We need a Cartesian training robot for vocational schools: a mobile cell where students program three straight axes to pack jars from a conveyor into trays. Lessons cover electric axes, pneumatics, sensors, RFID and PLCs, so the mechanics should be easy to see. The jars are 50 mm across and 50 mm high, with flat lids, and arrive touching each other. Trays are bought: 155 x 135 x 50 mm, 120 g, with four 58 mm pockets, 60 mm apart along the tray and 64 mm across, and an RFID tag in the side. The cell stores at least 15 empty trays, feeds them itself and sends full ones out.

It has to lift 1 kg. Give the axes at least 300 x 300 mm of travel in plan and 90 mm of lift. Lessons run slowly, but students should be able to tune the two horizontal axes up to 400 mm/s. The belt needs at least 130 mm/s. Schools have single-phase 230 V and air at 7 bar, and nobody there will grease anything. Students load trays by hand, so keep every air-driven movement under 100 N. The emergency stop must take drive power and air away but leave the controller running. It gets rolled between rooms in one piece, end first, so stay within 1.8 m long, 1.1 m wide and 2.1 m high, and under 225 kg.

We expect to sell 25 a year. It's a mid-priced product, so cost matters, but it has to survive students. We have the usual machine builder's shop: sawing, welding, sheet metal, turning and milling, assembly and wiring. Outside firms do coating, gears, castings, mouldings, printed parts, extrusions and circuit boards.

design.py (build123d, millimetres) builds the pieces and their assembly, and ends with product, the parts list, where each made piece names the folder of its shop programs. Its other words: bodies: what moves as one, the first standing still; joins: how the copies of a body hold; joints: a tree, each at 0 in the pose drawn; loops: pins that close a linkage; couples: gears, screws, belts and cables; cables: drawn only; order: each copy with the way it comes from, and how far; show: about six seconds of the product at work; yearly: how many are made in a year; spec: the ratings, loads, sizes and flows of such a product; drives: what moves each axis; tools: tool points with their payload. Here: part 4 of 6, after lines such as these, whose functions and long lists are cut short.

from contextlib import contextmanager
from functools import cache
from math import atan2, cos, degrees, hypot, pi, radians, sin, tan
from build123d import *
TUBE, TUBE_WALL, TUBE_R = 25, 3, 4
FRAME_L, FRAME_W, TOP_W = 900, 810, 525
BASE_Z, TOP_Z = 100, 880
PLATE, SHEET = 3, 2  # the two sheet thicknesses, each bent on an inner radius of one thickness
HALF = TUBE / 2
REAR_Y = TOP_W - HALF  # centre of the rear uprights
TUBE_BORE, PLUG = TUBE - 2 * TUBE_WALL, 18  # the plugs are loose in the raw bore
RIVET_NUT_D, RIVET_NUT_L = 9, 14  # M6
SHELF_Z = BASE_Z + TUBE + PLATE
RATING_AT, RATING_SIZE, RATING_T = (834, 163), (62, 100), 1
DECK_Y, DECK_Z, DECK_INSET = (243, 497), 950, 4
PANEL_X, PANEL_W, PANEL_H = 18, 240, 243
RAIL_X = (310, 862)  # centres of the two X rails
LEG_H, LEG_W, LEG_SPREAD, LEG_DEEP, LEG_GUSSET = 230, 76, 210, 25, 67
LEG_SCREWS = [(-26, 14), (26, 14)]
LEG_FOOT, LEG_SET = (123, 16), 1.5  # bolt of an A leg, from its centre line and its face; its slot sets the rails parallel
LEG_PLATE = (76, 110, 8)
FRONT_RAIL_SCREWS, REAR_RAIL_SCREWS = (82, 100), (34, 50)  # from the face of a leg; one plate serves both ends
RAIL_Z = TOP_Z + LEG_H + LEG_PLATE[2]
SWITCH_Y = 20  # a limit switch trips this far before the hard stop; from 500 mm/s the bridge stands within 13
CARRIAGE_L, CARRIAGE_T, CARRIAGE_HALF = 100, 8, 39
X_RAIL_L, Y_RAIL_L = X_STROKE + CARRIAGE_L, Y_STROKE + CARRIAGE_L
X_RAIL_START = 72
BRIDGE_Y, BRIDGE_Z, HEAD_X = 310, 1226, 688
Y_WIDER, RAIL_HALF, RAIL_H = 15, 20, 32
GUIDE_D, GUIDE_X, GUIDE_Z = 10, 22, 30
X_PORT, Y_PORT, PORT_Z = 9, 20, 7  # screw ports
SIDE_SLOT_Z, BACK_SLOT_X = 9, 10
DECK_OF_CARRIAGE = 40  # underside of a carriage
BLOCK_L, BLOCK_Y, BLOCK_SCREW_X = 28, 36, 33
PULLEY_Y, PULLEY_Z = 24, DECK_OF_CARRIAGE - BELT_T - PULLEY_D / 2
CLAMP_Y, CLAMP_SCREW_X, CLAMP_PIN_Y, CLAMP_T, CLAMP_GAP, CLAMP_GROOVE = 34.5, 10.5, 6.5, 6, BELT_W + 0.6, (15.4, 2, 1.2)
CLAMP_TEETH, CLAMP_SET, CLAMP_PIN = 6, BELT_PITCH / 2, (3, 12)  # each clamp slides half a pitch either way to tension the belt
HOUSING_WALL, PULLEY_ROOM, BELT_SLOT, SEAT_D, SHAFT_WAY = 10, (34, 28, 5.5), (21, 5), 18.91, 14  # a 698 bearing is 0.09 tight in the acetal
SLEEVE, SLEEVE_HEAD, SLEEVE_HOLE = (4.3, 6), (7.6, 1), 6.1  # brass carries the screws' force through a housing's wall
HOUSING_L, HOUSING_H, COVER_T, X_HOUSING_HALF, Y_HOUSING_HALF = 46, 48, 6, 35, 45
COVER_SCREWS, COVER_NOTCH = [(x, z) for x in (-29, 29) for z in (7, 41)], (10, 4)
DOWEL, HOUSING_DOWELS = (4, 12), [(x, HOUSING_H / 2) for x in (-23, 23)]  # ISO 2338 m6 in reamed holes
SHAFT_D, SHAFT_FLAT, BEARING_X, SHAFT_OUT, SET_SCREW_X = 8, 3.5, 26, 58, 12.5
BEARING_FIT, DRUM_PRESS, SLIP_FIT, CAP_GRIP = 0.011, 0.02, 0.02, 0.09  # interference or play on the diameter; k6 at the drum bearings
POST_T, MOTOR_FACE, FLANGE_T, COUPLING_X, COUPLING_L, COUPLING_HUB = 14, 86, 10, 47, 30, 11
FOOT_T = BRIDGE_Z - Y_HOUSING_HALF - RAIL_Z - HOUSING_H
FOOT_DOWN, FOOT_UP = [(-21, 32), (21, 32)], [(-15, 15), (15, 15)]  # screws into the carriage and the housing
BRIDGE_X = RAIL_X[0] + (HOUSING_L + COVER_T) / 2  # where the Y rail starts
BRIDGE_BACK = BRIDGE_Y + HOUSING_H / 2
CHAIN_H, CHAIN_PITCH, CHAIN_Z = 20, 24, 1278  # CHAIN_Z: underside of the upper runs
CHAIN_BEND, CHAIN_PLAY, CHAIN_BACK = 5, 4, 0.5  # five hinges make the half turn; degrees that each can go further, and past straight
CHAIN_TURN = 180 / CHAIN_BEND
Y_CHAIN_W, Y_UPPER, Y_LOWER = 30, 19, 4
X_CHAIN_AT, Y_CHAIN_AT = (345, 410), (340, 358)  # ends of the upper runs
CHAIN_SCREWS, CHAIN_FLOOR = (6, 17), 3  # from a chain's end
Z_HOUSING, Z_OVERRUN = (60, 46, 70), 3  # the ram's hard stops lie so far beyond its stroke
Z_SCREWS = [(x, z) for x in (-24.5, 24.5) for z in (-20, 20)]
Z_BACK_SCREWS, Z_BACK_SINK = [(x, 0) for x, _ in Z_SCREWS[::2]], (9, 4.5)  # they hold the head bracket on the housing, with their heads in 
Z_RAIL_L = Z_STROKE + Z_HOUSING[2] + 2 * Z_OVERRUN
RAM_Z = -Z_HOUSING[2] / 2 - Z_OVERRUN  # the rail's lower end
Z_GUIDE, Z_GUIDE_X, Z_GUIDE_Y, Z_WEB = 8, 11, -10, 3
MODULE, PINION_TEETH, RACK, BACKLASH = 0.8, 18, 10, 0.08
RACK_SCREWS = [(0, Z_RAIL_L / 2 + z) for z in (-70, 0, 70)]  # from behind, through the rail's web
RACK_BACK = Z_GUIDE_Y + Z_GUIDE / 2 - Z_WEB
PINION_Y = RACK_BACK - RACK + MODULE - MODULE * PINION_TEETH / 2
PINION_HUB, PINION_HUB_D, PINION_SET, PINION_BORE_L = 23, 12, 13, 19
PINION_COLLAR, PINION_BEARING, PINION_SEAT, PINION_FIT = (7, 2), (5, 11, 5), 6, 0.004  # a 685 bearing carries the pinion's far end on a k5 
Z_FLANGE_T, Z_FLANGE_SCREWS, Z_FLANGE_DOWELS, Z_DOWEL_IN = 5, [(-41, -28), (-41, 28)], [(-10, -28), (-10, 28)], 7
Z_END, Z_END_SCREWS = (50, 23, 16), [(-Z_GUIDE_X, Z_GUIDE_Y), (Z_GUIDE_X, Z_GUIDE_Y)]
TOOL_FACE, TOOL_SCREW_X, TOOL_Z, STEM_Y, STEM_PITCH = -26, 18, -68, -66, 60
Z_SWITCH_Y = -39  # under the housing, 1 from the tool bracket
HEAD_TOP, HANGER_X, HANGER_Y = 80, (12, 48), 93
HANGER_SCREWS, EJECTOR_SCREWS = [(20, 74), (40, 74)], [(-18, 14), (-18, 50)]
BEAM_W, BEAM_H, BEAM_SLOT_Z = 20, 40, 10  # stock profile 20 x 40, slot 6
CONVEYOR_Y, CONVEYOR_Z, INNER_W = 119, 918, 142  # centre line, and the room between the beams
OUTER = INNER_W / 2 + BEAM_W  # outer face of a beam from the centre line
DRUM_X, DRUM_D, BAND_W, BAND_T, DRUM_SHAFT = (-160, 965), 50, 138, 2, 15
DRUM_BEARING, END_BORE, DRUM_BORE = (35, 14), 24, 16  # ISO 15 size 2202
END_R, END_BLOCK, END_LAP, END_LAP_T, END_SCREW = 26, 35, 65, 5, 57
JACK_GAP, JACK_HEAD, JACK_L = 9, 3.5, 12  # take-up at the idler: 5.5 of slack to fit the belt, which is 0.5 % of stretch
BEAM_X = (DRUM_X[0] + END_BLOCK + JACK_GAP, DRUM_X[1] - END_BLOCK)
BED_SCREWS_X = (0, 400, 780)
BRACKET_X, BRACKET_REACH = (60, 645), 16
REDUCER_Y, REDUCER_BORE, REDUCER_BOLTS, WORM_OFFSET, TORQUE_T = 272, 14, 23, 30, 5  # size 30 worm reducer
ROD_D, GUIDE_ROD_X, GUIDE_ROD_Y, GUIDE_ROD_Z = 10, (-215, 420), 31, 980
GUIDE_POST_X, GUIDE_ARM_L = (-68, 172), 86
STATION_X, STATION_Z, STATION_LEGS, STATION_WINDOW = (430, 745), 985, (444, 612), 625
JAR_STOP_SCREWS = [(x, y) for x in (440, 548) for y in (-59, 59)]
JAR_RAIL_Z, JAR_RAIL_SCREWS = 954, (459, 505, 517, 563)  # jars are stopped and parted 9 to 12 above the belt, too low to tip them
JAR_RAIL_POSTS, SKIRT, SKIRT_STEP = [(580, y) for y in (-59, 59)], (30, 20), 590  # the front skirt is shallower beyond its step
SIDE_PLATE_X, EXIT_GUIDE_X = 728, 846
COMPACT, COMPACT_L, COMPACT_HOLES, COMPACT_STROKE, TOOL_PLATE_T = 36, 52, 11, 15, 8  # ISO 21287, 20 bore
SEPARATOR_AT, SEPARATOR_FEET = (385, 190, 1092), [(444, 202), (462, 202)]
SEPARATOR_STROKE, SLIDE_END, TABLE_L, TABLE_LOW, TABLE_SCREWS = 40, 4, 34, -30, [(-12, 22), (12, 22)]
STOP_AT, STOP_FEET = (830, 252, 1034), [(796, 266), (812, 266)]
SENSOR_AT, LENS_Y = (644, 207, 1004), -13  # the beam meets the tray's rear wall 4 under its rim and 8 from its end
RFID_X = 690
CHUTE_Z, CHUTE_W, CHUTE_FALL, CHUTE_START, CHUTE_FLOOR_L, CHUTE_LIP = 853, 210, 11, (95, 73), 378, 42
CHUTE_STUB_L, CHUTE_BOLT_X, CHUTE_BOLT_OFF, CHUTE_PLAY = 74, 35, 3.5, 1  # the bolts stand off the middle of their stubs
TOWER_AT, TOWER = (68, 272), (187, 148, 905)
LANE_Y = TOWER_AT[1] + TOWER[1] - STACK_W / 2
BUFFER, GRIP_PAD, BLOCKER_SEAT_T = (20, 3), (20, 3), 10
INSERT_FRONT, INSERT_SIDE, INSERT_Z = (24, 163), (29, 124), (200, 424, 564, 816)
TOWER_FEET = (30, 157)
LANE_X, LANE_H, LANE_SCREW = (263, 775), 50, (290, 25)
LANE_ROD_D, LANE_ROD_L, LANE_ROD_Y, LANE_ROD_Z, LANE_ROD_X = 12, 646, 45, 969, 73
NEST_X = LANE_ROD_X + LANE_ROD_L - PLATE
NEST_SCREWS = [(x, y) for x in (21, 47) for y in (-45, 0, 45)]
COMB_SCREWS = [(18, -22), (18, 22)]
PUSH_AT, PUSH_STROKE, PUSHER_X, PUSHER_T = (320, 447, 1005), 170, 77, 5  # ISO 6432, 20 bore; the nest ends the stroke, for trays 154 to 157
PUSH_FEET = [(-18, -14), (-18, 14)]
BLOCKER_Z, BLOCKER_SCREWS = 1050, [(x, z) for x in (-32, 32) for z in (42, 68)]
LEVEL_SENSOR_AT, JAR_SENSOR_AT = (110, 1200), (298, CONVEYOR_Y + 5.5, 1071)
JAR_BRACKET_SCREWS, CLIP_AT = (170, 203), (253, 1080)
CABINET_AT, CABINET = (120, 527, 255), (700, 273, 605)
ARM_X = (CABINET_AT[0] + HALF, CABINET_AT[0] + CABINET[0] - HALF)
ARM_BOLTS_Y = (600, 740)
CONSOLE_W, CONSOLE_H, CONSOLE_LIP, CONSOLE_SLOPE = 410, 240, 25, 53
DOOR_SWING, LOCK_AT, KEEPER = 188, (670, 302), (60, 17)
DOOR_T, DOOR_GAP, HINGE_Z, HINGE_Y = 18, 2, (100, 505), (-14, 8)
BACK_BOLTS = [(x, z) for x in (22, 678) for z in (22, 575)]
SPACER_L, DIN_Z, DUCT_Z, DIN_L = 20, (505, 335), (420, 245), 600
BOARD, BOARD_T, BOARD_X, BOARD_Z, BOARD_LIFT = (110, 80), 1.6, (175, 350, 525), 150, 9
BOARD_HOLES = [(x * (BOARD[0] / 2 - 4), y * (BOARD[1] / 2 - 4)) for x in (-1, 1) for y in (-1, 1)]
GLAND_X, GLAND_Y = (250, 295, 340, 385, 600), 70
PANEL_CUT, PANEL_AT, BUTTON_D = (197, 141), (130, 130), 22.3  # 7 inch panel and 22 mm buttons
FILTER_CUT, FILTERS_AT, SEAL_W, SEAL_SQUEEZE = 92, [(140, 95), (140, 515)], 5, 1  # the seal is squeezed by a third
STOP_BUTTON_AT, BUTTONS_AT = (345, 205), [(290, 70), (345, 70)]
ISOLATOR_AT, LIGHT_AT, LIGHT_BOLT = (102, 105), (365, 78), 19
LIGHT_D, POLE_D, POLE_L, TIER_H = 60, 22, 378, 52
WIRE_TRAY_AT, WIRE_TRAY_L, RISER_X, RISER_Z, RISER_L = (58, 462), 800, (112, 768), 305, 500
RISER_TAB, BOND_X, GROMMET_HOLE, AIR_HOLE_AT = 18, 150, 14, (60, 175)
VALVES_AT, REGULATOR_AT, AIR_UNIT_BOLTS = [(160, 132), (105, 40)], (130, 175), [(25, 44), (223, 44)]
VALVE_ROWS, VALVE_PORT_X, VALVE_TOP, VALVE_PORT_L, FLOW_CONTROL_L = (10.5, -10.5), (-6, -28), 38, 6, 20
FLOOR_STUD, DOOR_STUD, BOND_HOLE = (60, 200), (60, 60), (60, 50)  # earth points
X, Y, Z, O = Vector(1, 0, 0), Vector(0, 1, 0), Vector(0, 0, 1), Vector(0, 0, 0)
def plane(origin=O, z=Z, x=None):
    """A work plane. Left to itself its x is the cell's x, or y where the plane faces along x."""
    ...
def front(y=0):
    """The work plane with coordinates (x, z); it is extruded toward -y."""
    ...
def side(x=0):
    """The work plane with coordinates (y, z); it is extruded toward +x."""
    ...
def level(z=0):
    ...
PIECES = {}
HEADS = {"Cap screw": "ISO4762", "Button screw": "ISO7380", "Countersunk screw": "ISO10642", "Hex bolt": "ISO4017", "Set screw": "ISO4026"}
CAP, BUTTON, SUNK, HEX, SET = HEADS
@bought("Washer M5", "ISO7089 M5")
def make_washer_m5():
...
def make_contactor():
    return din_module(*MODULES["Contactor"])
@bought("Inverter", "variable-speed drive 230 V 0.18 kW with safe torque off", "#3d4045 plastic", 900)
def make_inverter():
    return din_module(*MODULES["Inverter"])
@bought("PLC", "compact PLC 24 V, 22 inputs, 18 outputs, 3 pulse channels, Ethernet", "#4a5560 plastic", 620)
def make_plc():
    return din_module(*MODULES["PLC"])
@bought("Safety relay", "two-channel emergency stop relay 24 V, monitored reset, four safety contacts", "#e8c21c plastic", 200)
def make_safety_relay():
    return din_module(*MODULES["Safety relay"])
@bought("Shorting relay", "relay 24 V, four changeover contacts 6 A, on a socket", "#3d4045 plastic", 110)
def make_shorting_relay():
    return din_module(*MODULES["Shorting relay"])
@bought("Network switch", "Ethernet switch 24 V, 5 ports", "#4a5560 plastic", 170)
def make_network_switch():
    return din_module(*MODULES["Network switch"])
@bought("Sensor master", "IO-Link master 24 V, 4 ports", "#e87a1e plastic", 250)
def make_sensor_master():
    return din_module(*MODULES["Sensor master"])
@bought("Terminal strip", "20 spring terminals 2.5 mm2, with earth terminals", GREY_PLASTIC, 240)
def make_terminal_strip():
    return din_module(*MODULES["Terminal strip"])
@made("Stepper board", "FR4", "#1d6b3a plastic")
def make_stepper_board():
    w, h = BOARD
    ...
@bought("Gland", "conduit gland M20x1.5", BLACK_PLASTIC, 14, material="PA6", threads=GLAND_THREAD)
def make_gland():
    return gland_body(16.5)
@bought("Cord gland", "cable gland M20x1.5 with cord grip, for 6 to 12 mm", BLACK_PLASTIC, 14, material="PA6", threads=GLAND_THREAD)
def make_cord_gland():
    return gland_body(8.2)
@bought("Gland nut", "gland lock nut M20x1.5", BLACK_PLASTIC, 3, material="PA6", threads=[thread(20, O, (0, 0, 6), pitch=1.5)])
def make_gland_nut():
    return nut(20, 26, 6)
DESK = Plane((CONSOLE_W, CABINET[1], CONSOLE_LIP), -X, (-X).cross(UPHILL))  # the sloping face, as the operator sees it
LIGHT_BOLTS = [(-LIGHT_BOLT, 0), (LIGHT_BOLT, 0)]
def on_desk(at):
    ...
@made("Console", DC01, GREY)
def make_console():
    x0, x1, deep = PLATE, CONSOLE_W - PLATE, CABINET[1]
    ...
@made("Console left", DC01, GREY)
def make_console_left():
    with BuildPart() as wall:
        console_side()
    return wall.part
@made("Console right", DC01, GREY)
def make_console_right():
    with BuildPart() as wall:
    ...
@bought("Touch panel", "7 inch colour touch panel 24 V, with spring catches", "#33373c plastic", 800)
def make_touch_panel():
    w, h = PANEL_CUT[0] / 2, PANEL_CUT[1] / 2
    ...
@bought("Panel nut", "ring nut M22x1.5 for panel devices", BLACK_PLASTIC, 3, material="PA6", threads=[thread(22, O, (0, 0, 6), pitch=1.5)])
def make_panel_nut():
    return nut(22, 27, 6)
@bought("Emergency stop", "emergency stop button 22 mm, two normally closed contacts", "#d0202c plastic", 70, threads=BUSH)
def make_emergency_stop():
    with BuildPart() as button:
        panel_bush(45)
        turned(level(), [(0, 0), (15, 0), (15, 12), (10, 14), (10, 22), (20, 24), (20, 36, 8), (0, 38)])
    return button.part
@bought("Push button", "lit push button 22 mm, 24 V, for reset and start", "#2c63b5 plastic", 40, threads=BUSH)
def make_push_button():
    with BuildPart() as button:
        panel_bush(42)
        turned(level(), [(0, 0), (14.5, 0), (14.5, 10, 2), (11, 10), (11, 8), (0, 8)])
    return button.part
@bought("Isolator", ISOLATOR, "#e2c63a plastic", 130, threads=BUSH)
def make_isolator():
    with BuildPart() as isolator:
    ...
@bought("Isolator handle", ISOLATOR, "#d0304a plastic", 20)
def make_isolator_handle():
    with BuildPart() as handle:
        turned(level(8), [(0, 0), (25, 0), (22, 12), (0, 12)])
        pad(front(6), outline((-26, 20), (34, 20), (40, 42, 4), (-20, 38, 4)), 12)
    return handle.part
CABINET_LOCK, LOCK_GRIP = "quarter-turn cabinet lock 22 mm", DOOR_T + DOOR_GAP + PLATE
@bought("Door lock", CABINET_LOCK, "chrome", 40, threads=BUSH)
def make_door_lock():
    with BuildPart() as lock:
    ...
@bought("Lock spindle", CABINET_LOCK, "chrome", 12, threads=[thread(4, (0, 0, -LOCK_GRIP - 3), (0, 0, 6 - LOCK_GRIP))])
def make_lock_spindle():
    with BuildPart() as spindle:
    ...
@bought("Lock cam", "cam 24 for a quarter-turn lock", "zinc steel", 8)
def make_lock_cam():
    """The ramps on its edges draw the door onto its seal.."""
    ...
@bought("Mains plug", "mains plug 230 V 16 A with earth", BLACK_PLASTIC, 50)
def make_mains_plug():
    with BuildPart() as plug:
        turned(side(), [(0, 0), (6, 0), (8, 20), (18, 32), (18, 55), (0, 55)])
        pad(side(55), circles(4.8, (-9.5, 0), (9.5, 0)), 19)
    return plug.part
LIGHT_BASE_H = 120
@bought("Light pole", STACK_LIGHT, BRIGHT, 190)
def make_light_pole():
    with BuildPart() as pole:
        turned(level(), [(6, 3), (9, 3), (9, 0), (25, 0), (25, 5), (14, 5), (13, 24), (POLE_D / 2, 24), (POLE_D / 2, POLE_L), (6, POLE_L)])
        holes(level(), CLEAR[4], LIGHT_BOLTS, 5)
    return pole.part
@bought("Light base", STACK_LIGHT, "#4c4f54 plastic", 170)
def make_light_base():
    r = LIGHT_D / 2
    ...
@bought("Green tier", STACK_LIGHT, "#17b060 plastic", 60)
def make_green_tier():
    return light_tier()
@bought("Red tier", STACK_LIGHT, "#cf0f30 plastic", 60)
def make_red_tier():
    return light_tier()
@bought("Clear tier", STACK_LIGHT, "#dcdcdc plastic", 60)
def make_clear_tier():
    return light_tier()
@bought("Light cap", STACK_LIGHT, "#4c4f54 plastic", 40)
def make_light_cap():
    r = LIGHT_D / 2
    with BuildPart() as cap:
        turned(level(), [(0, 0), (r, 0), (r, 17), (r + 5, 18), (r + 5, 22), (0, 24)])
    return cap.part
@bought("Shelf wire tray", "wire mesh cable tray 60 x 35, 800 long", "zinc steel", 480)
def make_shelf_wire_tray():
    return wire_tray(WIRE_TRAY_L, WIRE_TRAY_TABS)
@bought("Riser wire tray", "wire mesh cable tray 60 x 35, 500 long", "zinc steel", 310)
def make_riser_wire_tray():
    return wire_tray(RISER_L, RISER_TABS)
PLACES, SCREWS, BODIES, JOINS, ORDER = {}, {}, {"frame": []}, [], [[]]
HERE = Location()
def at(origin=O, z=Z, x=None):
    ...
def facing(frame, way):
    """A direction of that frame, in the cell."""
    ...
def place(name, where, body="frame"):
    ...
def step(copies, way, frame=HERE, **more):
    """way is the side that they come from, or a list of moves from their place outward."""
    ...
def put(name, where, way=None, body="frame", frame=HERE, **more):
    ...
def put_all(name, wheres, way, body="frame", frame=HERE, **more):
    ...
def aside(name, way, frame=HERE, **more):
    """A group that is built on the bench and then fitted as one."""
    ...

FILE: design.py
def screw_in(kind, d, length, on, spots, body="frame", frame=HERE, travel=None, washers=False):
    """Screws whose heads bear on the plane, on the side that it looks out of; with washers, through a lock washer each.
    Set screws, and the screws of all that turns or travels, take medium threadlocker, which isn't listed as a join"""
    name = f"{kind} M{d}x{length}"
    SCREWS[name] = (kind, d, length)
    PIECES[name] = {"bought": f"{HEADS[kind]} M{d}x{length}", "finish": "blackened steel" if kind in (SUNK, SET) else "zinc steel"}
    wheres = [Location(on) * Pos(*spot) for spot in spots]
    if washers:
        put_all(f"Lock washer M{d}", wheres, on.z_dir, body, frame, travel=length)
        wheres = [where * Pos(0, 0, LOCK_WASHERS[d][2]) for where in wheres]
    return put_all(name, wheres, on.z_dir, body, frame, travel=travel or length + 2)


def join(how, first, *others):
    JOINS.extend([first, other, how] for other in others)


def pin(piece, name, on, spots, deep, body, frame):
    """Dowels pressed so deep into the face that the plane looks out of."""
    join("press", piece, *put_all(name, [Location(on) * Pos(*spot, -deep) for spot in spots], on.z_dir, body, frame, travel=deep + 2))


def top(z):
    return level(z)


def under(z):
    """Looks down; x stays, so y is mirrored."""
    return plane((0, 0, z), -Z)


def rear(y):
    """Looks toward +y; x stays, so z is mirrored."""
    return plane((0, y, 0), Y)


def left(x):
    """Looks toward -x; y stays, so z is mirrored."""
    return plane((x, 0, 0), -X)


def mirrored(spots):
    return [(u, -v) for u, v in spots]


HALF_TURN = Rot(0, 0, 180)
SIDES = (HALF, FRAME_L - HALF)

# Trolley: MIG welded, then powder coated as one.
low, high = BASE_Z + HALF, TOP_Z - HALF
front_rail = put("Long rail", Pos(TUBE, HALF, low))
front_posts = [put("Front post", at((x, HALF, BASE_Z), X, Z), way) for x, way in zip(SIDES, (-X, X))]
side_rails = [put("Base side rail", at((x, TUBE, low), Z, Y), Z) for x in SIDES]
cross_rails = [put("Long rail", Pos(TUBE, y, low), Z) for y in (REAR_Y, FRAME_W - HALF)]
castor_spots = [(x, y) for y in (TUBE_WALL + PLUG / 2, FRAME_W - PLUG / 2) for x in SIDES]  # the plugs' welds are dressed flush
for post, rail, x in zip(front_posts, side_rails, SIDES):
    join("weld", post, front_rail, rail, put("Castor plug", at((x, castor_spots[0][1], BASE_Z + PLUG / 2), X, Z), -Z))
    join("weld", rail, *cross_rails, put("Rear castor plug", at((x, castor_spots[-1][1], BASE_Z + TUBE_WALL + PLUG / 2), Z, Y), Y))
rear_posts = [put("Rear post", at((x, REAR_Y, BASE_Z + TUBE), X, Z), Z) for x in SIDES]
shelf = put("Shelf", Pos(0, 0, BASE_Z + TUBE), Z)
join("weld", shelf, front_rail, cross_rails[0], *side_rails)  # stitch welds from below
cabinet_rail = put("Cabinet rail", Pos(TUBE, REAR_Y, CABINET_AT[2] - HALF), Z)
for x in ARM_X:
    post = put("Cabinet post", at((x, FRAME_W - HALF, BASE_Z + TUBE), X, Z), Z)
    join("weld", post, cross_rails[1])
    join("weld", put("Cabinet arm", at((x, TOP_W, CABINET_AT[2] - HALF), -X, Y), Z), post, cabinet_rail)
top_front = put("Top front rail", Pos(0, HALF, high), Z)
top_rear = put("Top rear rail", Pos(FRAME_L, REAR_Y, high) * HALF_TURN, Z)
top_sides = [put("Top side rail", at((HALF, TOP_W, high), Z, -Y), Z), put("Top side rail", at((FRAME_L - HALF, 0, high), Z, Y), Z)]
top_middle = put("Top middle rail", Pos(TUBE, 2 * CONVEYOR_Y - BRACKET_BOLT_Y, high), Z)
for front_post, rear_post, side_rail, top_side in zip(front_posts, rear_posts, side_rails, top_sides):
    join("weld", rear_post, side_rail, cabinet_rail, top_rear)
    join("weld", top_side, top_front, top_rear, top_middle)
    join("weld", front_post, top_front)
stubs = put_all("Chute stub", [at((FRAME_L, y, high), face, X) for y, face in zip(STUB_Y, (Z, Y))], X)
join("weld", top_sides[1], *stubs)
PANEL = Pos(PANEL_X, TUBE, TOP_Z - TUBE - PANEL_H)
air_panel = put("Air panel", PANEL, X)
join("weld", air_panel, front_posts[0], top_sides[0])
join("weld", put("Deck", Pos(0, 0, DECK_Z), Z), *top_sides)
LEGS = [[Pos(x, 0, TOP_Z), Pos(x, TOP_W, TOP_Z) * HALF_TURN] for x in RAIL_X]
for leg, rail in zip(LEGS[1], (top_front, top_rear)):
    join("weld", put("Window leg", leg, Z), rail)
for name, spots in RIVET_NUTS.items():
    for k, where in enumerate(PLACES[name]):
        seats = [Location(on_tube(*spot)) for spot in spots]
        join("crimp", f"{name}-{k + 1}", *put_all("Rivet nut", seats, spots[0][2], frame=where, travel=RIVET_NUT_L + 2))
for stub, y in zip(stubs, STUB_Y):
    join("press", put("Tube cap", Pos(FRAME_L + CHUTE_STUB_L, y, high), X), stub)
for spot, swivel in zip(castor_spots, (-45, 10, -90, 25)):
    castor = Pos(*spot, BASE_Z) * Rot(0, 0, swivel)
    step([place("Castor fork", castor), place("Castor wheel", castor * Pos(AXLE[0], 0, AXLE[1])), place("Castor pedal", castor)], -Z)
put("Rating plate", Pos(*RATING_AT, SHELF_Z), Z)
screw_in(BUTTON, 3, 5, top(RATING_T), RATING_SCREWS, frame=Pos(*RATING_AT, SHELF_Z))
put("Shelf wire tray", Pos(*WIRE_TRAY_AT, SHELF_Z), Z, travel=60)
screw_in(BUTTON, 4, 8, top(2), [(x, RISER_TAB) for x in WIRE_TRAY_TABS], frame=Pos(*WIRE_TRAY_AT, SHELF_Z))
screw_in(BUTTON, 6, 16, front(TOP_W - TUBE), [(BOND_X, CABINET_AT[2] - HALF)])  # earth point of frame and wire trays; lugs left out
join("snap", put("Grommet", at((0, *AIR_HOLE_AT), -X), -X, frame=PANEL, travel=10), air_panel)
put("Air service unit", HERE, -X, frame=PANEL)
screw_in(HEX, 6, 12, side(PLATE), AIR_UNIT_BOLTS, frame=PANEL)
VALVES = [PANEL * at((PLATE, y, z), X) for y, z in VALVES_AT]
for valve in VALVES:
    put("Valve block", HERE, Z, frame=valve)
    screw_in(CAP, 4, 20, top(13), [(x, 0) for x in VALVE_SCREWS], frame=valve)
    put_all("Flow control", [Pos(x, y, VALVE_TOP) * Rot(0, 0, 180 * (y < 0)) for x, y in VALVE_PORTS], Z, frame=valve, travel=8)
REGULATOR = PANEL * at((PLATE, *REGULATOR_AT), X)
put("Branch regulator", HERE, Z, frame=REGULATOR)
screw_in(CAP, 4, 20, top(13), [(x, 0) for x in REGULATOR_SCREWS], frame=REGULATOR)

# Cabinet: welded, coated and equipped, then set on its arms from the rear.
CAB = Pos(*CABINET_AT)
CONSOLE = CAB * Pos(CABINET[0] - CONSOLE_W, 0, CABINET[2])
BACKPLATE_Y = PLATE + SPACER_L + PLATE
ROWS = [[("Breaker", 130), ("Logic supply", 180), ("Motor supply", 265), ("Contactor", 345), ("Contactor", 395), ("Inverter", 490)],
        [("PLC", 170), ("Safety relay", 275), ("Network switch", 325), ("Sensor master", 380), ("Terminal strip", 500), ("Shorting relay", 610)]]
BOARDS = [CAB * at((x, BACKPLATE_Y + BOARD_LIFT, BOARD_Z), Y, -X) for x in BOARD_X]
MODULE_AT = {}
with aside("cabinet", Y):
    shell = put("Cabinet shell", CAB)
    cabinet_floor = put("Cabinet floor", CAB, -Z)
    join("weld", cabinet_floor, shell)
    roof = put("Cabinet roof", CAB * Pos(0, 0, CABINET[2] - PLATE), Z)
    desk = put("Console", CONSOLE, Z)
    join("weld", roof, shell, desk)
    join("weld", put("Console left", CONSOLE, -X), desk, roof)
    join("weld", put("Console right", CONSOLE * Pos(CONSOLE_W - PLATE, 0, 0), X), desk, shell)
    DESK_AT = CONSOLE * Location(DESK)
    for name, spot in (("Emergency stop", STOP_BUTTON_AT), *[("Push button", spot) for spot in BUTTONS_AT]):
        put(name, Pos(*on_desk(spot)), Z, frame=DESK_AT, travel=50)
        put("Panel nut", DESK_AT * Pos(*on_desk(spot), -PLATE - 6), [DESK.z_dir * -48, Z * -280, Y * 300])
    SWITCH = CONSOLE * at((CONSOLE_W, *ISOLATOR_AT), X)
    step([place("Isolator", SWITCH), place("Isolator handle", SWITCH)], X, travel=60)
    put("Panel nut", SWITCH * Pos(0, 0, -PLATE - 6), [X * -56, Z * -220, Y * 300])
    join("snap", put("Touch panel", Pos(*on_desk(PANEL_AT)), Z, frame=DESK_AT, travel=50), desk)
    put_all("Gland", [at((x, GLAND_Y, 0), -Z) for x in GLAND_X[:-1]], -Z, frame=CAB)
    put("Cord gland", at((GLAND_X[-1], GLAND_Y, 0), -Z), -Z, frame=CAB)
    join("snap", put("Grommet", Pos(*BOND_HOLE, PLATE), Z, frame=CAB, travel=10), cabinet_floor)
    put("Earth nut", Pos(*FLOOR_STUD, PLATE), Z, frame=CAB)
    put_all("Gland nut", [Pos(x, GLAND_Y, PLATE) for x in GLAND_X], Z, frame=CAB)
    put_all("Spacer", [at((x, PLATE, z), Y) for x, z in BACK_BOLTS], Y, frame=CAB)
    screw_in(BUTTON, 6, 10, front(), BACK_BOLTS, frame=CAB)
    with aside("backplate", [Y * 30, X * -6, Y * 300]):
        put("Backplate", CAB * Pos(0, PLATE + SPACER_L, 0))
        for z, row in zip(DIN_Z, ROWS):
            mount = CAB * at((CABINET[0] / 2, BACKPLATE_Y, z), Y, -X)
            rail = put("DIN rail", HERE, Z, frame=mount)
            screw_in(BUTTON, 4, 8, top(1), [(x, 0) for x in DIN_SCREWS], frame=mount, washers=True)
            for name, x in row:
                module = put(name, CAB * at((x, BACKPLATE_Y, z), Y, -X), Y)
                MODULE_AT[module] = PLACES[name][-1]
                join("snap", module, rail)
        for z in DUCT_Z:
            mount = CAB * at((CABINET[0] / 2, BACKPLATE_Y, z), Y, -X)
            put("Wiring duct", HERE, Z, frame=mount)
            screw_in(BUTTON, 4, 8, top(2), [(x, 0) for x in DIN_SCREWS], frame=mount)
        for board in BOARDS:
            put("Stepper board", HERE, Z, frame=board)
            screw_in(BUTTON, 3, 8, top(BOARD_T), BOARD_HOLES, frame=board)
        screw_in(HEX, 5, 8, rear(BACKPLATE_Y), mirrored([EARTH_AT]), frame=CAB, washers=True)  # earth point
    screw_in(BUTTON, 6, 10, rear(BACKPLATE_Y), mirrored(BACK_BOLTS), frame=CAB)
    join("snap", shell, *put_all("Vent filter", [at((0, *spot), -X, -Y) for spot in FILTERS_AT], -X, frame=CAB, travel=20))
    for x in RISER_X:
        riser = at((x, CABINET_AT[1], RISER_Z + RISER_L), -Y, -Z)
        put("Riser wire tray", HERE, Z, frame=riser)
        screw_in(BUTTON, 4, 8, top(2), [(z, RISER_TAB) for z in RISER_TABS], frame=riser)
screw_in(HEX, 6, 16, top(CABINET_AT[2] + PLATE), [(x, y) for x in ARM_X for y in ARM_BOLTS_Y])
DOOR = CAB * Pos(0, CABINET[1] + DOOR_GAP, 0)
with aside("door", [X * -14, Y * 80]):
    join("glue", put("Door", DOOR, body="door"), put("Door seal", DOOR, -Y, "door"))  # self-adhesive
    DOOR_EARTH = DOOR * Location(front(DOOR_T - SHEET)) * Pos(*DOOR_STUD)
    put("Earth nut", DOOR_EARTH, -Y, "door")
    LOCK = DOOR * at((LOCK_AT[0], DOOR_T, LOCK_AT[1]), Y)
    step([place("Door lock", LOCK, "door"), place("Lock spindle", LOCK, "lock")], Y)
    put("Panel nut", LOCK * Pos(0, 0, -SHEET - 6), -Y, "door")
    cam = put("Lock cam", LOCK, -Y, "lock")
    screw_in(BUTTON, 4, 6, under(-LOCK_GRIP - 3), [(0, 0)], "lock", LOCK)
for z in HINGE_Z:
    hinge = DOOR * Pos(0, 0, z)
    step([place("Hinge leaf", hinge), place("Door leaf", hinge, "door")], -X)
    for y, body in zip(HINGE_Y, ("frame", "door")):
        screw_in(BUTTON, 4, 8, left(-3), [(y, dz) for dz in HINGE_SCREWS], body, hinge)
LIGHT = CONSOLE * Pos(*LIGHT_AT, CONSOLE_H)
join("snap", put("Grommet", LIGHT, Z), desk)
tiers = [place(name, LIGHT * Pos(0, 0, POLE_L + LIGHT_BASE_H + k * TIER_H)) for k, name in enumerate(("Green tier", "Red tier", "Clear tier", "Light cap"))]
step([place("Light pole", LIGHT), place("Light base", LIGHT * Pos(0, 0, POLE_L)), *tiers], Z)
screw_in(BUTTON, 4, 10, top(5), LIGHT_BOLTS, frame=LIGHT)

# Chute
CHUTE = Pos(FRAME_L, 0, CHUTE_Z)
with aside("chute", X, travel=80):
    floor = put("Chute floor", CHUTE * at((CHUTE_START[0], PLATE, CHUTE_START[1]), RISE, FALL))
    join("weld", floor, put("Chute front", CHUTE, -Y), put("Chute rear", CHUTE * Pos(0, CHUTE_W, 0), Y))  # stitch welds
screw_in(BUTTON, 6, 16, top(CHUTE_ARM), [CHUTE_FRONT_BOLT], frame=CHUTE)
screw_in(BUTTON, 6, 16, rear(CHUTE_W), mirrored([CHUTE_REAR_BOLT]), frame=CHUTE)


# Conveyor
def on_beam(x, way, z=BEAM_SLOT_Z):
    """A frame on a beam's outer face that looks along -y, as the front one does; way is 1 at the rear."""
    return Pos(x, CONVEYOR_Y + way * OUTER, CONVEYOR_Z + z) * Rot(0, 0, 90 + 90 * way)


def guide(way):
    """A guide rod with its two posts."""
    with aside("front guide" if way < 0 else "rear guide", Z, travel=260):
        rod = put("Guide rod", at((GUIDE_ROD_X[0], CONVEYOR_Y + way * GUIDE_ROD_Y, GUIDE_ROD_Z), X))
        for x, end in zip(GUIDE_POST_X, (-X, X)):
            foot = on_beam(x, way, -BEAM_SLOT_Z)
            up, reach = GUIDE_ROD_Z - CONVEYOR_Z + BEAM_SLOT_Z, OUTER - GUIDE_ROD_Y
            tee = put("Rod clamp", foot * Pos(ARM_OFF, reach, up), end)
            arm = put("Guide arm", at((ARM_OFF, reach - 10, up), -Y), -Y, frame=foot)
            cross = put("Cross clamp", Pos(0, -POST_OFF, up), -Y, frame=foot)
            post = put("Guide arm", Pos(0, -POST_OFF, up + 10 - GUIDE_ARM_L), -Z, frame=foot)
            join("clamp", tee, rod, arm)
            join("clamp", cross, arm, post)
            join("clamp", put("Post foot", HERE, -Z, frame=foot), post)
    for x in GUIDE_POST_X:
        screw_in(CAP, 5, 16, front(-POST_FOOT_T), [(dx, 0) for dx in POST_FOOT_SCREWS], frame=on_beam(x, way, -BEAM_SLOT_Z))


DRUMS = [at((x, CONVEYOR_Y, CONVEYOR_Z), Y) for x in DRUM_X]
ENDS = [[at((x, CONVEYOR_Y + way * INNER_W / 2, CONVEYOR_Z), Z * way * inward, X * inward) for way in (-1, 1)] for x, inward in zip(DRUM_X, (1, -1))]
BRACKETS = [on_beam(x, way, TOP_Z - CONVEYOR_Z) for way in (-1, 1) for x in BRACKET_X]
STATION, SEPARATOR = Pos(0, CONVEYOR_Y, STATION_Z), Pos(*SEPARATOR_AT)
FINGER = Pos(SEPARATOR_AT[0], SEPARATOR_Y, SEPARATOR_AT[2])
drums = []
# All that is screwed to the rear beam goes on at the bench; later the deck stands behind it, and a spanner sets the heights.
with aside("conveyor", [Z * 80, Y * 60, Z * 200]):
    put("Slider bed", Pos(BEAM_X[0], CONVEYOR_Y, CONVEYOR_Z))
    for way in (-1, 1):
        put("Conveyor beam", Pos(BEAM_X[0], CONVEYOR_Y + way * (OUTER - BEAM_W / 2), CONVEYOR_Z), Y * way)
        for x in BED_SCREWS_X:
            screw_in(BUTTON, 5, 25, front(), [(0, 0)], frame=on_beam(x, way, 0))
        laps = [DRUM_X[0] + END_SCREW, DRUM_X[1] - END_SCREW]
        upper = [*laps, *BRACKET_X, *STATION_LEGS, *([SIDE_PLATE_X, EXIT_GUIDE_X] if way < 0 else [])]
        lower = laps + [x + dx for x in GUIDE_POST_X for dx in POST_FOOT_SCREWS]
        nuts = [on_beam(x, way, z * BEAM_SLOT_Z) * Location(front()) for z, row in ((1, upper), (-1, lower)) for x in row]
        put_all("Slot nut", nuts, X)
    for drum, ends, body, inward in zip(DRUMS, ENDS, ("idler drum", "drive drum"), (1, -1)):
        with aside(body, X * -inward):
            shaft = put("Idler drum shaft" if inward > 0 else "Drive drum shaft", drum, body=body)
            drums.append(put("Drum", drum, -Y, body))
            join("press", shaft, drums[-1])
            screw_in(SET, 6, 12, side((DRUM_BORE + DRUM_PRESS) / 2 + 12), [(0, 0)], body, drum)
            for end, way in zip(ends, (-1, 1)):
                rings = step([place("Drum bearing inner", end * at(O, Y), body), place("Drum bearing outer", end * at(O, Y))], Y * way)
                plate = put("End plate", end, Y * way)
                join("press", rings[0], shaft)
                if inward > 0:
                    screw_in(HEX, 5, JACK_L, side(END_BLOCK + JACK_GAP - JACK_HEAD), [(BEAM_W / 2, 0)], frame=end)
                if inward > 0 or way < 0:
                    join("press", put("End plate cap", end * at((0, BEAM_W + END_LAP_T, 0), Y), Y * way), plate)
        for end, way in zip(ends, (-1, 1)):
            if inward > 0 or way < 0:
                screw_in(BUTTON, 5, 12, rear(BEAM_W + END_LAP_T), END_SCREWS, frame=end)
    band = put("Conveyor belt", at((DRUM_X[0], CONVEYOR_Y, CONVEYOR_Z), Z, -Y), in_place="threaded")  # slipped on from the side with the jack bolts run in
    for name, x in (("Side plate", SIDE_PLATE_X), ("Exit guide", EXIT_GUIDE_X)):
        put(name, on_beam(x, -1), -Y)
        screw_in(BUTTON, 5, 8, front(-SHEET), [(0, 0)], frame=on_beam(x, -1))
    for foot in BRACKETS:
        put("Conveyor bracket", HERE, -Y, frame=foot)
        put("Washer M5", at((0, -PLATE, BRACKET_SLOT_Z), -Y), -Y, frame=foot, travel=8)
        screw_in(HEX, 5, 10, front(-PLATE - 1), [(0, BRACKET_SLOT_Z)], frame=foot)
    with aside("station", Z):
        put("Station plate", STATION)
        put("Jar stop", STATION, Z)
        screw_in(BUTTON, 5, 8, top(PLATE), JAR_STOP_SCREWS, frame=STATION)
        put_all("Tray guide", [Pos(x, y, -PLATE) for x, y in TRAY_GUIDES], -Z, frame=STATION)
        put("Back guide", Pos(BACK_GUIDE_X, 0, -PLATE) * Rot(0, 0, 90), -Z, frame=STATION)
        screw_in(BUTTON, 4, 12, top(0), GUIDE_SCREWS, frame=STATION)
        put_all("Jar rail post", [Pos(x, y, -PLATE - RAIL_POST_L) for x, y in JAR_RAIL_POSTS], -Z, frame=STATION)
        screw_in(BUTTON, 4, 10, top(0), JAR_RAIL_POSTS, frame=STATION)
        put("Jar rail", STATION, -Z)
        screw_in(BUTTON, 4, 10, under(JAR_RAIL_Z - STATION_Z), mirrored(JAR_RAIL_POSTS), frame=STATION)
        screw_in(BUTTON, 4, 10, front(-STATION_HALF), SKIRT_SCREWS, frame=STATION)
    for x in STATION_LEGS:
        screw_in(BUTTON, 5, 10, front(-PLATE), [(0, 0)], frame=on_beam(x, -1))
        screw_in(HEX, 5, 10, front(-PLATE), [(0, 0)], frame=on_beam(x, 1))
    with aside("separator", [X * -60, Z * 120]):
        put("Separator bracket", SEPARATOR)
        put("Separator cover", SEPARATOR * Pos(0, PLATE, 0), Y)
        base = SEPARATOR * at((0, PLATE + COVER_WALL, 0), Y, -X)
        separator_drive = step([place("Slide cylinder", base), place("Slide table", base * Pos(0, 0, SLIDE_END + SEPARATOR_STROKE), "separator")], Y, travel=80)
        screw_in(BUTTON, 5, 12, front(), BASE_SCREWS, frame=SEPARATOR)
        put("Separator", FINGER, -Z, "separator")
        screw_in(BUTTON, 4, 12, under(TABLE_LOW - PLATE), mirrored(TABLE_SCREWS), "separator", FINGER, washers=True)
    screw_in(BUTTON, 4, 8, top(STATION_Z + PLATE), SEPARATOR_FEET)
    guide(1)
key = put("Key", DRUMS[1] * Pos(0, 0, KEY_Z), X, "drive drum")
TORQUE = Pos(DRUM_X[1], TORQUE_Y, CONVEYOR_Z)
REDUCER = Pos(DRUM_X[1], REDUCER_Y, CONVEYOR_Z)
with aside("gearmotor", Y):
    gearmotor = step([place("Gearmotor", REDUCER), place("Gearmotor output", REDUCER * Rot(0, 90, 0), "drive drum")], None)
    put("Torque plate", TORQUE, -Y)
    screw_in(SUNK, 5, 12, front(), REDUCER_SCREWS, frame=TORQUE)
screw_in(HEX, 5, 16, rear(TORQUE_T), [(-x, z) for x, z in END_SCREWS], frame=TORQUE)
put("Shaft washer", DRUMS[1] * Pos(0, 0, DRIVE_END + 0.5), Y, "drive drum")
screw_in(HEX, 5, 12, top(DRIVE_END + 2.5), [(0, 0)], "drive drum", DRUMS[1], washers=True)
for foot in BRACKETS:
    screw_in(BUTTON, 6, 16, top(PLATE), [(0, -BRACKET_REACH)], frame=foot)


def a_leg(where, way):
    put("A leg", where, way)
    screw_in(BUTTON, 6, 16, top(PLATE), [(x * LEG_FOOT[0], LEG_FOOT[1]) for x in (-1, 1)], frame=where)


a_leg(LEGS[0][0], [Y * -100])
guide(-1)
SENSOR, TRAY_SENSOR = Pos(SENSOR_AT[0], CONVEYOR_Y + STATION_HALF, STATION_Z), at(SENSOR_AT, -X, -Y)
with aside("tray sensor", Z):
    put("Sensor bracket", SENSOR)
    put("Photo sensor", TRAY_SENSOR, -X)
    screw_in(BUTTON, 3, 14, top(SENSOR_T), [(0, y) for y in SENSOR_HOLES], frame=TRAY_SENSOR)
screw_in(BUTTON, 4, 8, rear(PLATE), mirrored(SENSOR_BRACKET_SCREWS), frame=SENSOR)
RFID = at((RFID_X, CONVEYOR_Y + STATION_HALF, STATION_Z + STATION_FLANGE_Z), Y)
put("RFID head", RFID, Y)
screw_in(BUTTON, 4, 20, top(12), [(x, 0) for x in RFID_SCREWS], frame=RFID)


def compact_cylinder(where, way, body, out=0):
    return step([place("Compact cylinder", where), place("Compact piston", where * Pos(0, 0, out), body)], way, **({"travel": 80} if way else {}))


# Magazine
COMB = Pos(LANE_ROD_X, LANE_Y, DECK_Z)
NEST = Pos(NEST_X, LANE_Y, DECK_Z + PLATE)
put("Lane", Pos(0, LANE_Y, DECK_Z), Z)
screw_in(BUTTON, 5, 8, top(DECK_Z + PLATE), [(LANE_SCREW[0], LANE_Y + y * LANE_SCREW[1]) for y in (-1, 1)])
comb = put("Rod comb", COMB, Z)
screw_in(BUTTON, 5, 8, top(PLATE), COMB_SCREWS, frame=COMB)
put_all("Lane rod", [at((LANE_ROD_X, LANE_Y + y * LANE_ROD_Y, LANE_ROD_Z), X) for y in (-1, 1)], [X * 6, Z * 80])
with aside("nest", [X * 6, Z * 80]):
    join("glue", put("Nest", NEST), put("Nest buffer", NEST * at((0, 0, 35), X), -X))  # self-adhesive
put_all("Wing screw", [Pos(x, y, PLATE) * Rot(0, 0, 90) for x, y in NEST_SCREWS], Z, frame=NEST)
TOWER_FOOT = Pos(*TOWER_AT, DECK_Z)
TOWER_BACK = TOWER_FOOT * Pos(0, TOWER[1], 0)
BLOCKER = Pos(TOWER_AT[0] + TOWER[0] / 2, TOWER_AT[1] + TOWER[1], BLOCKER_Z)
with aside("tower", Z):
    join("weld", put("Tower", TOWER_FOOT), back := put("Tower back", TOWER_BACK, Y))  # stitch welds
    join("weld", put("Blocker seat", BLOCKER * Pos(0, PLATE, 0), Y), back)
    put_all("Insert front bar", [Pos(x, PLATE, 0) for x in INSERT_FRONT], Z, frame=TOWER_FOOT)
    screw_in(BUTTON, 5, 8, front(), [(x, z) for x in INSERT_FRONT for z in INSERT_Z[2:]], frame=TOWER_FOOT)
    bars = [Pos(x, y, 0) * Rot(0, 0, turn) for x, turn in ((PLATE, -90), (TOWER[0] - PLATE, 90)) for y in INSERT_SIDE]
    put_all("Insert end bar", bars, Z, frame=TOWER_FOOT)
    screw_in(BUTTON, 5, 12, left(0), mirrored([(y, z) for y in INSERT_SIDE for z in INSERT_Z[::3]]), frame=TOWER_FOOT)
    RIGHT_WALL = TOWER_FOOT * Pos(TOWER[0], 0, 0)
    put("Tower gate", RIGHT_WALL, X)
    put("Guard", RIGHT_WALL * Pos(SHEET, 0, 0), X)
    for length, x, heights in ((12, 0, INSERT_Z[3:]), (16, SHEET, INSERT_Z[2:3]), (16, SHEET + PLATE, INSERT_Z[:2])):
        screw_in(BUTTON, 5, length, side(x), [(y, z) for y in INSERT_SIDE for z in heights], frame=RIGHT_WALL)
screw_in(BUTTON, 5, 8, top(PLATE), [(x, -15) for x in TOWER_FEET], frame=TOWER_FOOT)
screw_in(BUTTON, 5, 8, top(PLATE), [(x, 18) for x in TOWER_FEET], frame=TOWER_BACK)
JAR_SENSOR, CLIP = at(JAR_SENSOR_AT, -Y, -Z), at((GUARD_FACE, *CLIP_AT), X)
LEVEL = at((LEVEL_SENSOR_AT[0], TOWER_AT[1] + TOWER[1] + PLATE, LEVEL_SENSOR_AT[1]), Y)
with aside("jar sensor", X):
    put("Jar sensor bracket", Pos(GUARD_FACE, *JAR_SENSOR_AT[1:]))
    put("Photo sensor", JAR_SENSOR, -Y)
    screw_in(BUTTON, 3, 14, top(SENSOR_T), [(0, y) for y in SENSOR_HOLES], frame=JAR_SENSOR)
screw_in(BUTTON, 4, 8, side(GUARD_FACE + PLATE), GUARD_NUTS[:-1])
put("Cable clip", CLIP, X)
screw_in(BUTTON, 4, 8, top(2), [(0, 0)], frame=CLIP)
put("Level sensor", LEVEL, Y)
screw_in(BUTTON, 3, 14, top(SENSOR_T), [(0, y) for y in SENSOR_HOLES], frame=LEVEL)
PUSH = Pos(*PUSH_AT)
ROD_END = Pos(PUSHER_X, *PUSH_AT[1:])
put("Pusher", ROD_END, Y, "pusher", travel=200)
with aside("dispenser", [X * 12, Y * 60, Z * 200]):
    put("Cylinder foot", Pos(*PUSH_AT[:2], DECK_Z))
    push_drive = step([place("Push cylinder", PUSH), place("Push piston", PUSH, "pusher")], X, travel=260)
    put("Nose nut", PUSH * at((-PLATE, 0, 0), -X), -X, travel=250)
    put("Rod nut", ROD_END * at((PUSHER_T, 0, 0), X), -X, "pusher")
put("Rod nut", ROD_END * at(O, -X), -X, "pusher")
screw_in(BUTTON, 5, 8, top(PLATE), PUSH_FEET, frame=Pos(*PUSH_AT[:2], DECK_Z))
with aside("blocker", Y):
    put("Blocker bracket", BLOCKER * Pos(0, PLATE + BLOCKER_SEAT_T, 0))
    blocker_drive = compact_cylinder(BLOCKER * at((0, BLOCKER_BASE, 0), -Y, -X), -Z, "blocker")
    screw_in(BUTTON, 5, 12, top(COMPACT / 2 + PLATE), [(-x, BLOCKER_BASE - z) for x, z in FLANK_HOLES], frame=BLOCKER, washers=True)
    join("glue", put("Grip pad", BLOCKER * at((0, BLOCKER_BASE - COMPACT_FACE, 0), Y), -Y, "blocker"), blocker_drive[1])  # self-adhesive
put_all("Wing screw", [at((x, 2 * PLATE + BLOCKER_SEAT_T, z), Y) for x, z in BLOCKER_SCREWS], Y, frame=BLOCKER)
STOP = Pos(*STOP_AT)
put("Stop bracket", STOP, Z)
screw_in(BUTTON, 5, 8, top(DECK_Z + PLATE), STOP_FEET)
put("Stop cover", STOP * Pos(0, PLATE, 0), Z)
stop_drive = compact_cylinder(STOP * at((0, PLATE + COVER_WALL, 0), Y, -X), Y, "tray stop", COMPACT_STROKE)
screw_in(BUTTON, 5, 12, front(), BASE_SCREWS, frame=STOP)
STOP_ARM = Pos(STOP_AT[0], STOP_Y, STOP_AT[2])
put("Tray stop", STOP_ARM, [X * 50, Z * 200], "tray stop")
screw_in(BUTTON, 4, 12, rear(PLATE), TOOL_HOLES, "tray stop", STOP_ARM, washers=True)

# Gantry
a_leg(LEGS[0][1], [X * 30, Z * 250])
ON_AXIS = Pos(0, PULLEY_Y, PULLEY_Z)

def belt_axis(kind, name, base, carriage_at, body, carried, ends, base_nuts, switch_side, blocks="Slide"):
    """One belt module. ends: for the near and the far housing, its shaft, the side that this sticks out of, and its body."""
    wider, length, port, half = (0, X_RAIL_L, X_PORT, X_HOUSING_HALF) if kind == "X" else (Y_WIDER, Y_RAIL_L, Y_PORT, Y_HOUSING_HALF)
    found = {"rail": put(f"{kind} rail", base, body=body), "pulleys": [], "shafts": [], "housings": [], "frames": []}
    switches = [at((switch_side * (RAIL_HALF + wider), y, SIDE_SLOT_Z), X * switch_side, Y * switch_side) for y in (SWITCH_Y, length - SWITCH_Y) if switch_side]
    put_all("Slot nut", [at((x, y, 0), -Z, Y) for x, y in base_nuts] + switches, Y, body, base)
    slide = base * Pos(0, carriage_at, 0)
    for y in (-BLOCK_Y, BLOCK_Y):
        for way in (-1, 1):
            block = slide * Pos(way * (GUIDE_X + wider), y, GUIDE_Z) * Rot(0, 0, 90 - 90 * way)
            step([place(f"{blocks} block", block, carried), place(f"{blocks} liner", block, carried)], Y, base)
    for k, (end, (shaft_name, out, turning)) in enumerate(zip((base * HALF_TURN, base * Pos(0, length, 0)), ends)):
        axis = end * ON_AXIS
        with aside(f"{name} end {k + 1}", Y, end):
            housing = put(f"{kind} housing", end, body=body)
            rings = []
            for way in (-1, 1):
                seat = axis * at((way * BEARING_X, 0, 0), X * way)
                rings.append(step([place("Pulley bearing inner", seat, turning), place("Pulley bearing outer", seat, body)], X * way, end))
            pulley = put("Pulley", HERE, Y, turning, axis)
            shaft = put(shaft_name, Rot(0, 180 * (out > 0), 0), X * (out or 1), turning, axis)
            screw_in(SET, 3, 4, rear(SHAFT_FLAT + 4), [(SET_SCREW_X, 0)], turning, axis)
            join("glue", shaft, *[inner for inner, _ in rings])  # retaining compound
            join("press", housing, *[outer for _, outer in rings])
            for way in (-1, 1):
                if way != out and shaft_name != "Through shaft":
                    join("press", put("Housing cap", at((way * half, 0, 0), X * way), X * way, body, axis), housing)
        put_all("Housing sleeve", [at((x, 0, PORT_Z), Y) for x in (-port, port)], Y, body, end, travel=HOUSING_L + 2)
        screw_in(CAP, 4, 20, rear(HOUSING_WALL + SLEEVE_HEAD[1]), [(-port, -PORT_Z), (port, -PORT_Z)], body, end)
        for key, value in (("pulleys", pulley), ("shafts", shaft), ("housings", housing), ("frames", end)):
            found[key].append(value)
    found["belt"] = put(f"{kind} belt", base * Pos(0, -PULLEY_Y, PULLEY_Z), body=body, in_place="threaded")  # its ends lie open on the rail
    plate = slide * Pos(0, 0, DECK_OF_CARRIAGE)
    with aside(f"{name} carriage", Z, base):
        found["carriage"] = put(f"{kind} carriage", plate, body=carried)
        for end in (plate * HALF_TURN, plate):
            clamp = end * Pos(0, CLAMP_Y, 0)
            with aside(f"{name} clamp {len(PLACES.get('Belt clamp', [])) + 1}", -Z, clamp):
                found["clamp"] = put("Belt clamp", clamp, body=carried)
                pin(found["clamp"], "Clamp pin", level(), CLAMP_PINS, CLAMP_T, carried, clamp)
            screw_in(CAP, 3, 10, top(CARRIAGE_T - CLAMP_SINK[1]), CLAMP_HOLES, carried, clamp)
    screw_in(CAP, 4, 12, top(CARRIAGE_T - 4.5), block_screws(wider), carried, plate)
    for end in (plate * HALF_TURN, plate):
        screw_in(SET, 3, 6, rear(CLAMP_Y + CLAMP_PIN_Y + CLAMP_PIN[0] / 2 + 6), mirrored(TENSION_SCREWS), carried, end)
    for end, (shaft_name, _, _) in zip(found["frames"], ends):
        if not (shaft_name == "Through shaft" or kind == "Y" and shaft_name == "Drive shaft"):
            put(f"{kind} cover", Pos(0, HOUSING_L, 0), Y, body, end)
            screw_in(SUNK, 4, 16, rear(HOUSING_L + COVER_T), mirrored(COVER_SCREWS), body, end)
    found["switches"] = [base * switch for switch in switches]
    return found


def fit_switches(switches, body):
    for switch in switches:
        put("Limit switch", HERE, Z, body, switch)
        screw_in(BUTTON, 5, 16, top(SWITCH_T), [(0, 0)], body, switch)


def belt_motor(module, k, out, body, turning, plugs, anchor=False):
    """Post, flange, jaw coupling and stepper on the side "out" of a module's near or far pulley housing."""
    end, shaft = module["frames"][k], module["shafts"][k]
    axis, seat = end * ON_AXIS, Pos(0, HOUSING_L, HOUSING_H * (out > 0)) * Rot(0, 180 * (out > 0), 0)
    with aside(f"{turning} post", Y, end):
        post = put("Motor post", seat, None, body, end)
        pin(post, "Dowel", front(), HOUSING_DOWELS, DOWEL[1] / 2, body, end * seat)
        pin(post, "Dowel", left(FLANGE_T - MOTOR_FACE), mirrored(POST_DOWELS), DOWEL[1] / 2, body, end * seat)
    if anchor:
        put("Chain anchor", Pos(0, POST_BACK, 0), Y, body, end)
        screw_in(BUTTON, 4, 25, rear(POST_BACK), mirrored(COVER_SCREWS[::2]), body, end)
        screw_in(CAP, 4, 28, rear(POST_BACK + PLATE), mirrored(COVER_SCREWS[1::2]), body, end)
    else:
        screw_in(BUTTON, 4, 25, rear(POST_BACK), mirrored(COVER_SCREWS), body, end)
    face = plane((out * MOTOR_FACE, 0, 0), X * out)
    spots = FLANGE_SCREWS if out > 0 else mirrored(FLANGE_SCREWS)
    put("Motor flange", Pos(out * (MOTOR_FACE - FLANGE_T / 2) - FLANGE_T / 2, 0, 0), X * out, body, axis)
    screw_in(CAP, 4, 20, face, spots, body, axis)
    middle = axis * at((out * (COUPLING_X + COUPLING_L / 2), 0, 0), X * out)
    hubs = [place("Shaft hub", middle * Rot(180, 0, 0) * Rot(0, 0, 90), turning), place("Spider", middle, turning), place("Motor hub", middle, turning)]
    step(hubs, X * out, end)
    motor_at = axis * at((out * MOTOR_FACE, 0, 0), X * -out, plugs.cross(X * -out))
    motor = step([place("Stepper 56", motor_at, body), place("Rotor 56", motor_at, turning)], X * out, end)
    screw_in(CAP, 4, 14, face.offset(5), MOTOR_SCREWS, body, axis)
    join("clamp", hubs[0], shaft)
    join("clamp", hubs[2], motor[1])
    return motor, motor_at


def x_module(k, name, ends, switch_side, blocks):
    """With the plate for its front leg."""
    slots = [y - X_RAIL_START for y in [*FRONT_RAIL_SCREWS, *[TOP_W - s for s in REAR_RAIL_SCREWS]]]
    found = belt_axis("X", name, Pos(RAIL_X[k], X_RAIL_START, RAIL_Z), BRIDGE_Y - X_RAIL_START, "frame", "bridge", ends, [(0, y) for y in slots], switch_side, blocks)
    put("Leg plate", LEGS[k][0] * Pos(0, 0, LEG_H), -Z)
    screw_in(BUTTON, 5, 14, under(LEG_H), [(0, -y) for y in FRONT_RAIL_SCREWS], frame=LEGS[k][0])
    return found


for _, leg in LEGS:  # the rear plates go on first, for the rails will cover their screws
    put("Leg plate", leg * Pos(0, 0, LEG_H), Z)
    screw_in(SUNK, 5, 16, top(LEG_H + LEG_PLATE[2]), LEG_SCREWS, frame=leg)
with aside("left X module", Z):
    left_x = x_module(0, "left", [("Idler shaft", 0, "left X idler"), ("Through shaft", 0, "X shaft")], 0, "Slide")
    x_motor, X_MOTOR = belt_motor(left_x, 1, -1, "frame", "X shaft", Y, anchor=True)
X_AXIS = left_x["frames"][1] * ON_AXIS
SPAN = RAIL_X[1] - RAIL_X[0]
near = put("Clamp coupling", Pos(COUPLING_X, 0, 0), X, "X shaft", X_AXIS)
cross_shaft = put("Cross shaft", Pos(SPAN / 2, 0, 0), X, "X shaft", X_AXIS)
far = put("Clamp coupling", Pos(SPAN - COUPLING_X - COUPLING_L, 0, 0), X, "X shaft", X_AXIS)
with aside("right X module", X):
    right_x = x_module(1, "right", [("Idler shaft", 0, "right X idler"), ("Drive shaft", -1, "X shaft")], 1, "Floating")
join("clamp", near, left_x["shafts"][1], cross_shaft)
join("clamp", far, right_x["shafts"][1], cross_shaft)
for front_leg, rear_leg in LEGS:
    screw_in(SUNK, 5, 16, top(LEG_H + LEG_PLATE[2]), LEG_SCREWS, frame=front_leg)
    screw_in(BUTTON, 5, 14, under(LEG_H), [(0, -y) for y in REAR_RAIL_SCREWS], frame=rear_leg, travel=100)
fit_switches(right_x["switches"], "frame")

FEET = [Pos(x, BRIDGE_Y, RAIL_Z + HOUSING_H) for x in RAIL_X]
CHAIN_BRACKET = Pos(CHAIN_BRACKET_X, BRIDGE_BACK, BRIDGE_Z)
with aside("bridge", Z):
    y_ends = [("Drive shaft", 1, "Y shaft"), ("Idler shaft", 0, "Y idler")]
    y_nuts = [(x, CHAIN_BRACKET_X - BRIDGE_X) for x in (-BACK_SLOT_X, BACK_SLOT_X)]
    bridge = belt_axis("Y", "bridge", at((BRIDGE_X, BRIDGE_BACK, BRIDGE_Z), -Y, -Z), HEAD_X - BRIDGE_X, "bridge", "head", y_ends, y_nuts, 1)
    fit_switches(bridge["switches"], "bridge")
    y_motor, Y_MOTOR = belt_motor(bridge, 0, 1, "bridge", "Y shaft", -Z)
    for foot in FEET:
        put("Bridge foot", foot, -Z, "bridge")
        screw_in(CAP, 5, 16, under(9), mirrored(FOOT_UP), "bridge", foot)
    put("Chain bracket", CHAIN_BRACKET, Y, "bridge")
    screw_in(BUTTON, 5, 10, rear(PLATE), [(0, -BACK_SLOT_X), (0, BACK_SLOT_X)], "bridge", CHAIN_BRACKET)
for foot in FEET:
    screw_in(CAP, 5, 16, top(FOOT_T - 6), FOOT_DOWN, "bridge", foot)

HEAD = Pos(HEAD_X, BRIDGE_BACK - HOUSING_H, BRIDGE_Z)
RAM = HEAD * Pos(0, 0, RAM_Z)
Z_MOTOR, PINION = HEAD * at((-Z_HOUSING[0] / 2 - Z_FLANGE_T, PINION_Y, 0), X), HEAD * at((0, PINION_Y, 0), X)
Z_SWITCH = HEAD * at((0, Z_SWITCH_Y, -Z_HOUSING[2] / 2), -Z, -X)
with aside("Z unit", -Y):
    z_housing = put("Z housing", HEAD, body="head")
    pin(z_housing, "Dowel", left(-Z_HOUSING[0] / 2), Z_FLANGE_DOWELS, Z_DOWEL_IN, "head", HEAD)
    fit_switches([Z_SWITCH], "head")
    with aside("Z drive", -X, travel=60):
        z_motor = step([place("Stepper 42", Z_MOTOR, "head"), place("Rotor 42", Z_MOTOR, "Z pinion")], None)
        put("Z motor plate", HEAD * Pos(-Z_HOUSING[0] / 2, 0, 0), X, "head")
        screw_in(SUNK, 3, 8, top(Z_FLANGE_T), NEMA17_SCREWS, "head", Z_MOTOR)
        with aside("pinion", X):
            pinion, journal = put("Pinion", PINION, body="Z pinion"), PINION * Pos(0, 0, RACK / 2 + PINION_COLLAR[1])
            join("press", pinion, step([place("Pinion bearing inner", journal, "Z pinion"), place("Pinion bearing outer", journal, "head")], X)[0])
        screw_in(SET, 3, 4, front(-6), [(0, -RACK / 2 - PINION_SET)], "Z pinion", PINION)
    screw_in(CAP, 4, 12, left(-Z_HOUSING[0] / 2 - Z_FLANGE_T), Z_FLANGE_SCREWS, "head", HEAD)
    with aside("ram", Y):
        put("Z rail", RAM, body="ram")
        rack = put("Rack", RAM, -Y, "ram")
        screw_in(SUNK, 3, 8, rear(RACK_BACK + Z_WEB), mirrored(RACK_SCREWS), "ram", RAM)
        for turn in (0, 180):
            put("Z liner", HERE, X, "head", HEAD * Pos(0, Z_GUIDE_Y, 0) * Rot(0, turn, 0))
    put("Head bracket", HEAD, Y, "head")
    screw_in(BUTTON, 4, 12, rear(0), Z_BACK_SCREWS, "head", HEAD, washers=True)
    for end in (RAM * Rot(0, 180, 0), RAM * Pos(0, 0, Z_RAIL_L)):
        put("Z end piece", HERE, Z, "ram", end)
        screw_in(CAP, 4, 20, top(Z_END[2] - 6), Z_END_SCREWS, "ram", end)
screw_in(CAP, 4, 30, front(Z_FRONT + 24.5), Z_SCREWS, "head", HEAD)
STEMS = [HEAD * Pos(way * STEM_PITCH / 2, STEM_Y, TOOL_Z + SHEET) for way in (-1, 1)]
with aside("tool", [Z * -12, Y * -80]):
    put("Tool bracket", HEAD, body="ram")
    for stem in STEMS:
        step([place("Stem sleeve", stem, "ram"), place("Stem rod", stem, "ram")], Z)
        put("Stem nut", stem * Pos(0, 0, -SHEET - 7) * Rot(0, 0, 90), -Z, "ram")
        cup = put("Suction cup", stem * Pos(0, 0, STEM_TIP), -Z, "ram")
screw_in(CAP, 4, 12, front(TOOL_FACE - SHEET), [(-TOOL_SCREW_X, TOOL_SCREW_Z), (TOOL_SCREW_X, TOOL_SCREW_Z)], "ram", HEAD)
put("Vacuum generator", HEAD * Pos(0, 0, HEAD_TOP), Z, "head")
screw_in(BUTTON, 4, 10, top(HEAD_TOP + 5), EJECTOR_SCREWS, "head", HEAD)


def lay_chain(axis, start, first_run, second_run, fixed, moving):
    """A cable chain from its fixed end, which is screwed down first. Its links snap together ("opened"), and all of them hinge; the two at each end
    never bend in use, so they are given to the bracket's body"""
    turns = [0] * first_run + [CHAIN_TURN] * CHAIN_BEND + [0] * (second_run - 1)
    links, where, last = [], start * Pos(-CHAIN_PITCH, 0, 0), len(turns) - 1
    for k, turn in enumerate(turns):
        where = where * Pos(CHAIN_PITCH, 0, 0) * Rot(0, -turn, 0)
        body = fixed if k < 2 else moving if k > last - 2 else f"{axis} link {k}"
        put(f"{axis} chain " + {0: "start", last: "end"}.get(k, "link"), where, body=body, in_place="opened")
        links.append((body, where, turn))
        if k == 0:
            (x, y, z), (dx, dy, _) = start.position, facing(start, X)
            screw_in(BUTTON, 4, 8, top(z - CHAIN_H / 2 + CHAIN_FLOOR), [(x + dx * s, y + dy * s) for s in CHAIN_SCREWS], fixed)
    return links


CHAINS = {"Y": lay_chain("Y", at((*Y_CHAIN_AT, CHAIN_Z + CHAIN_H / 2), -Z), Y_UPPER, Y_LOWER, "bridge", "head")}
put("Chain hanger", HEAD, Y, "head")
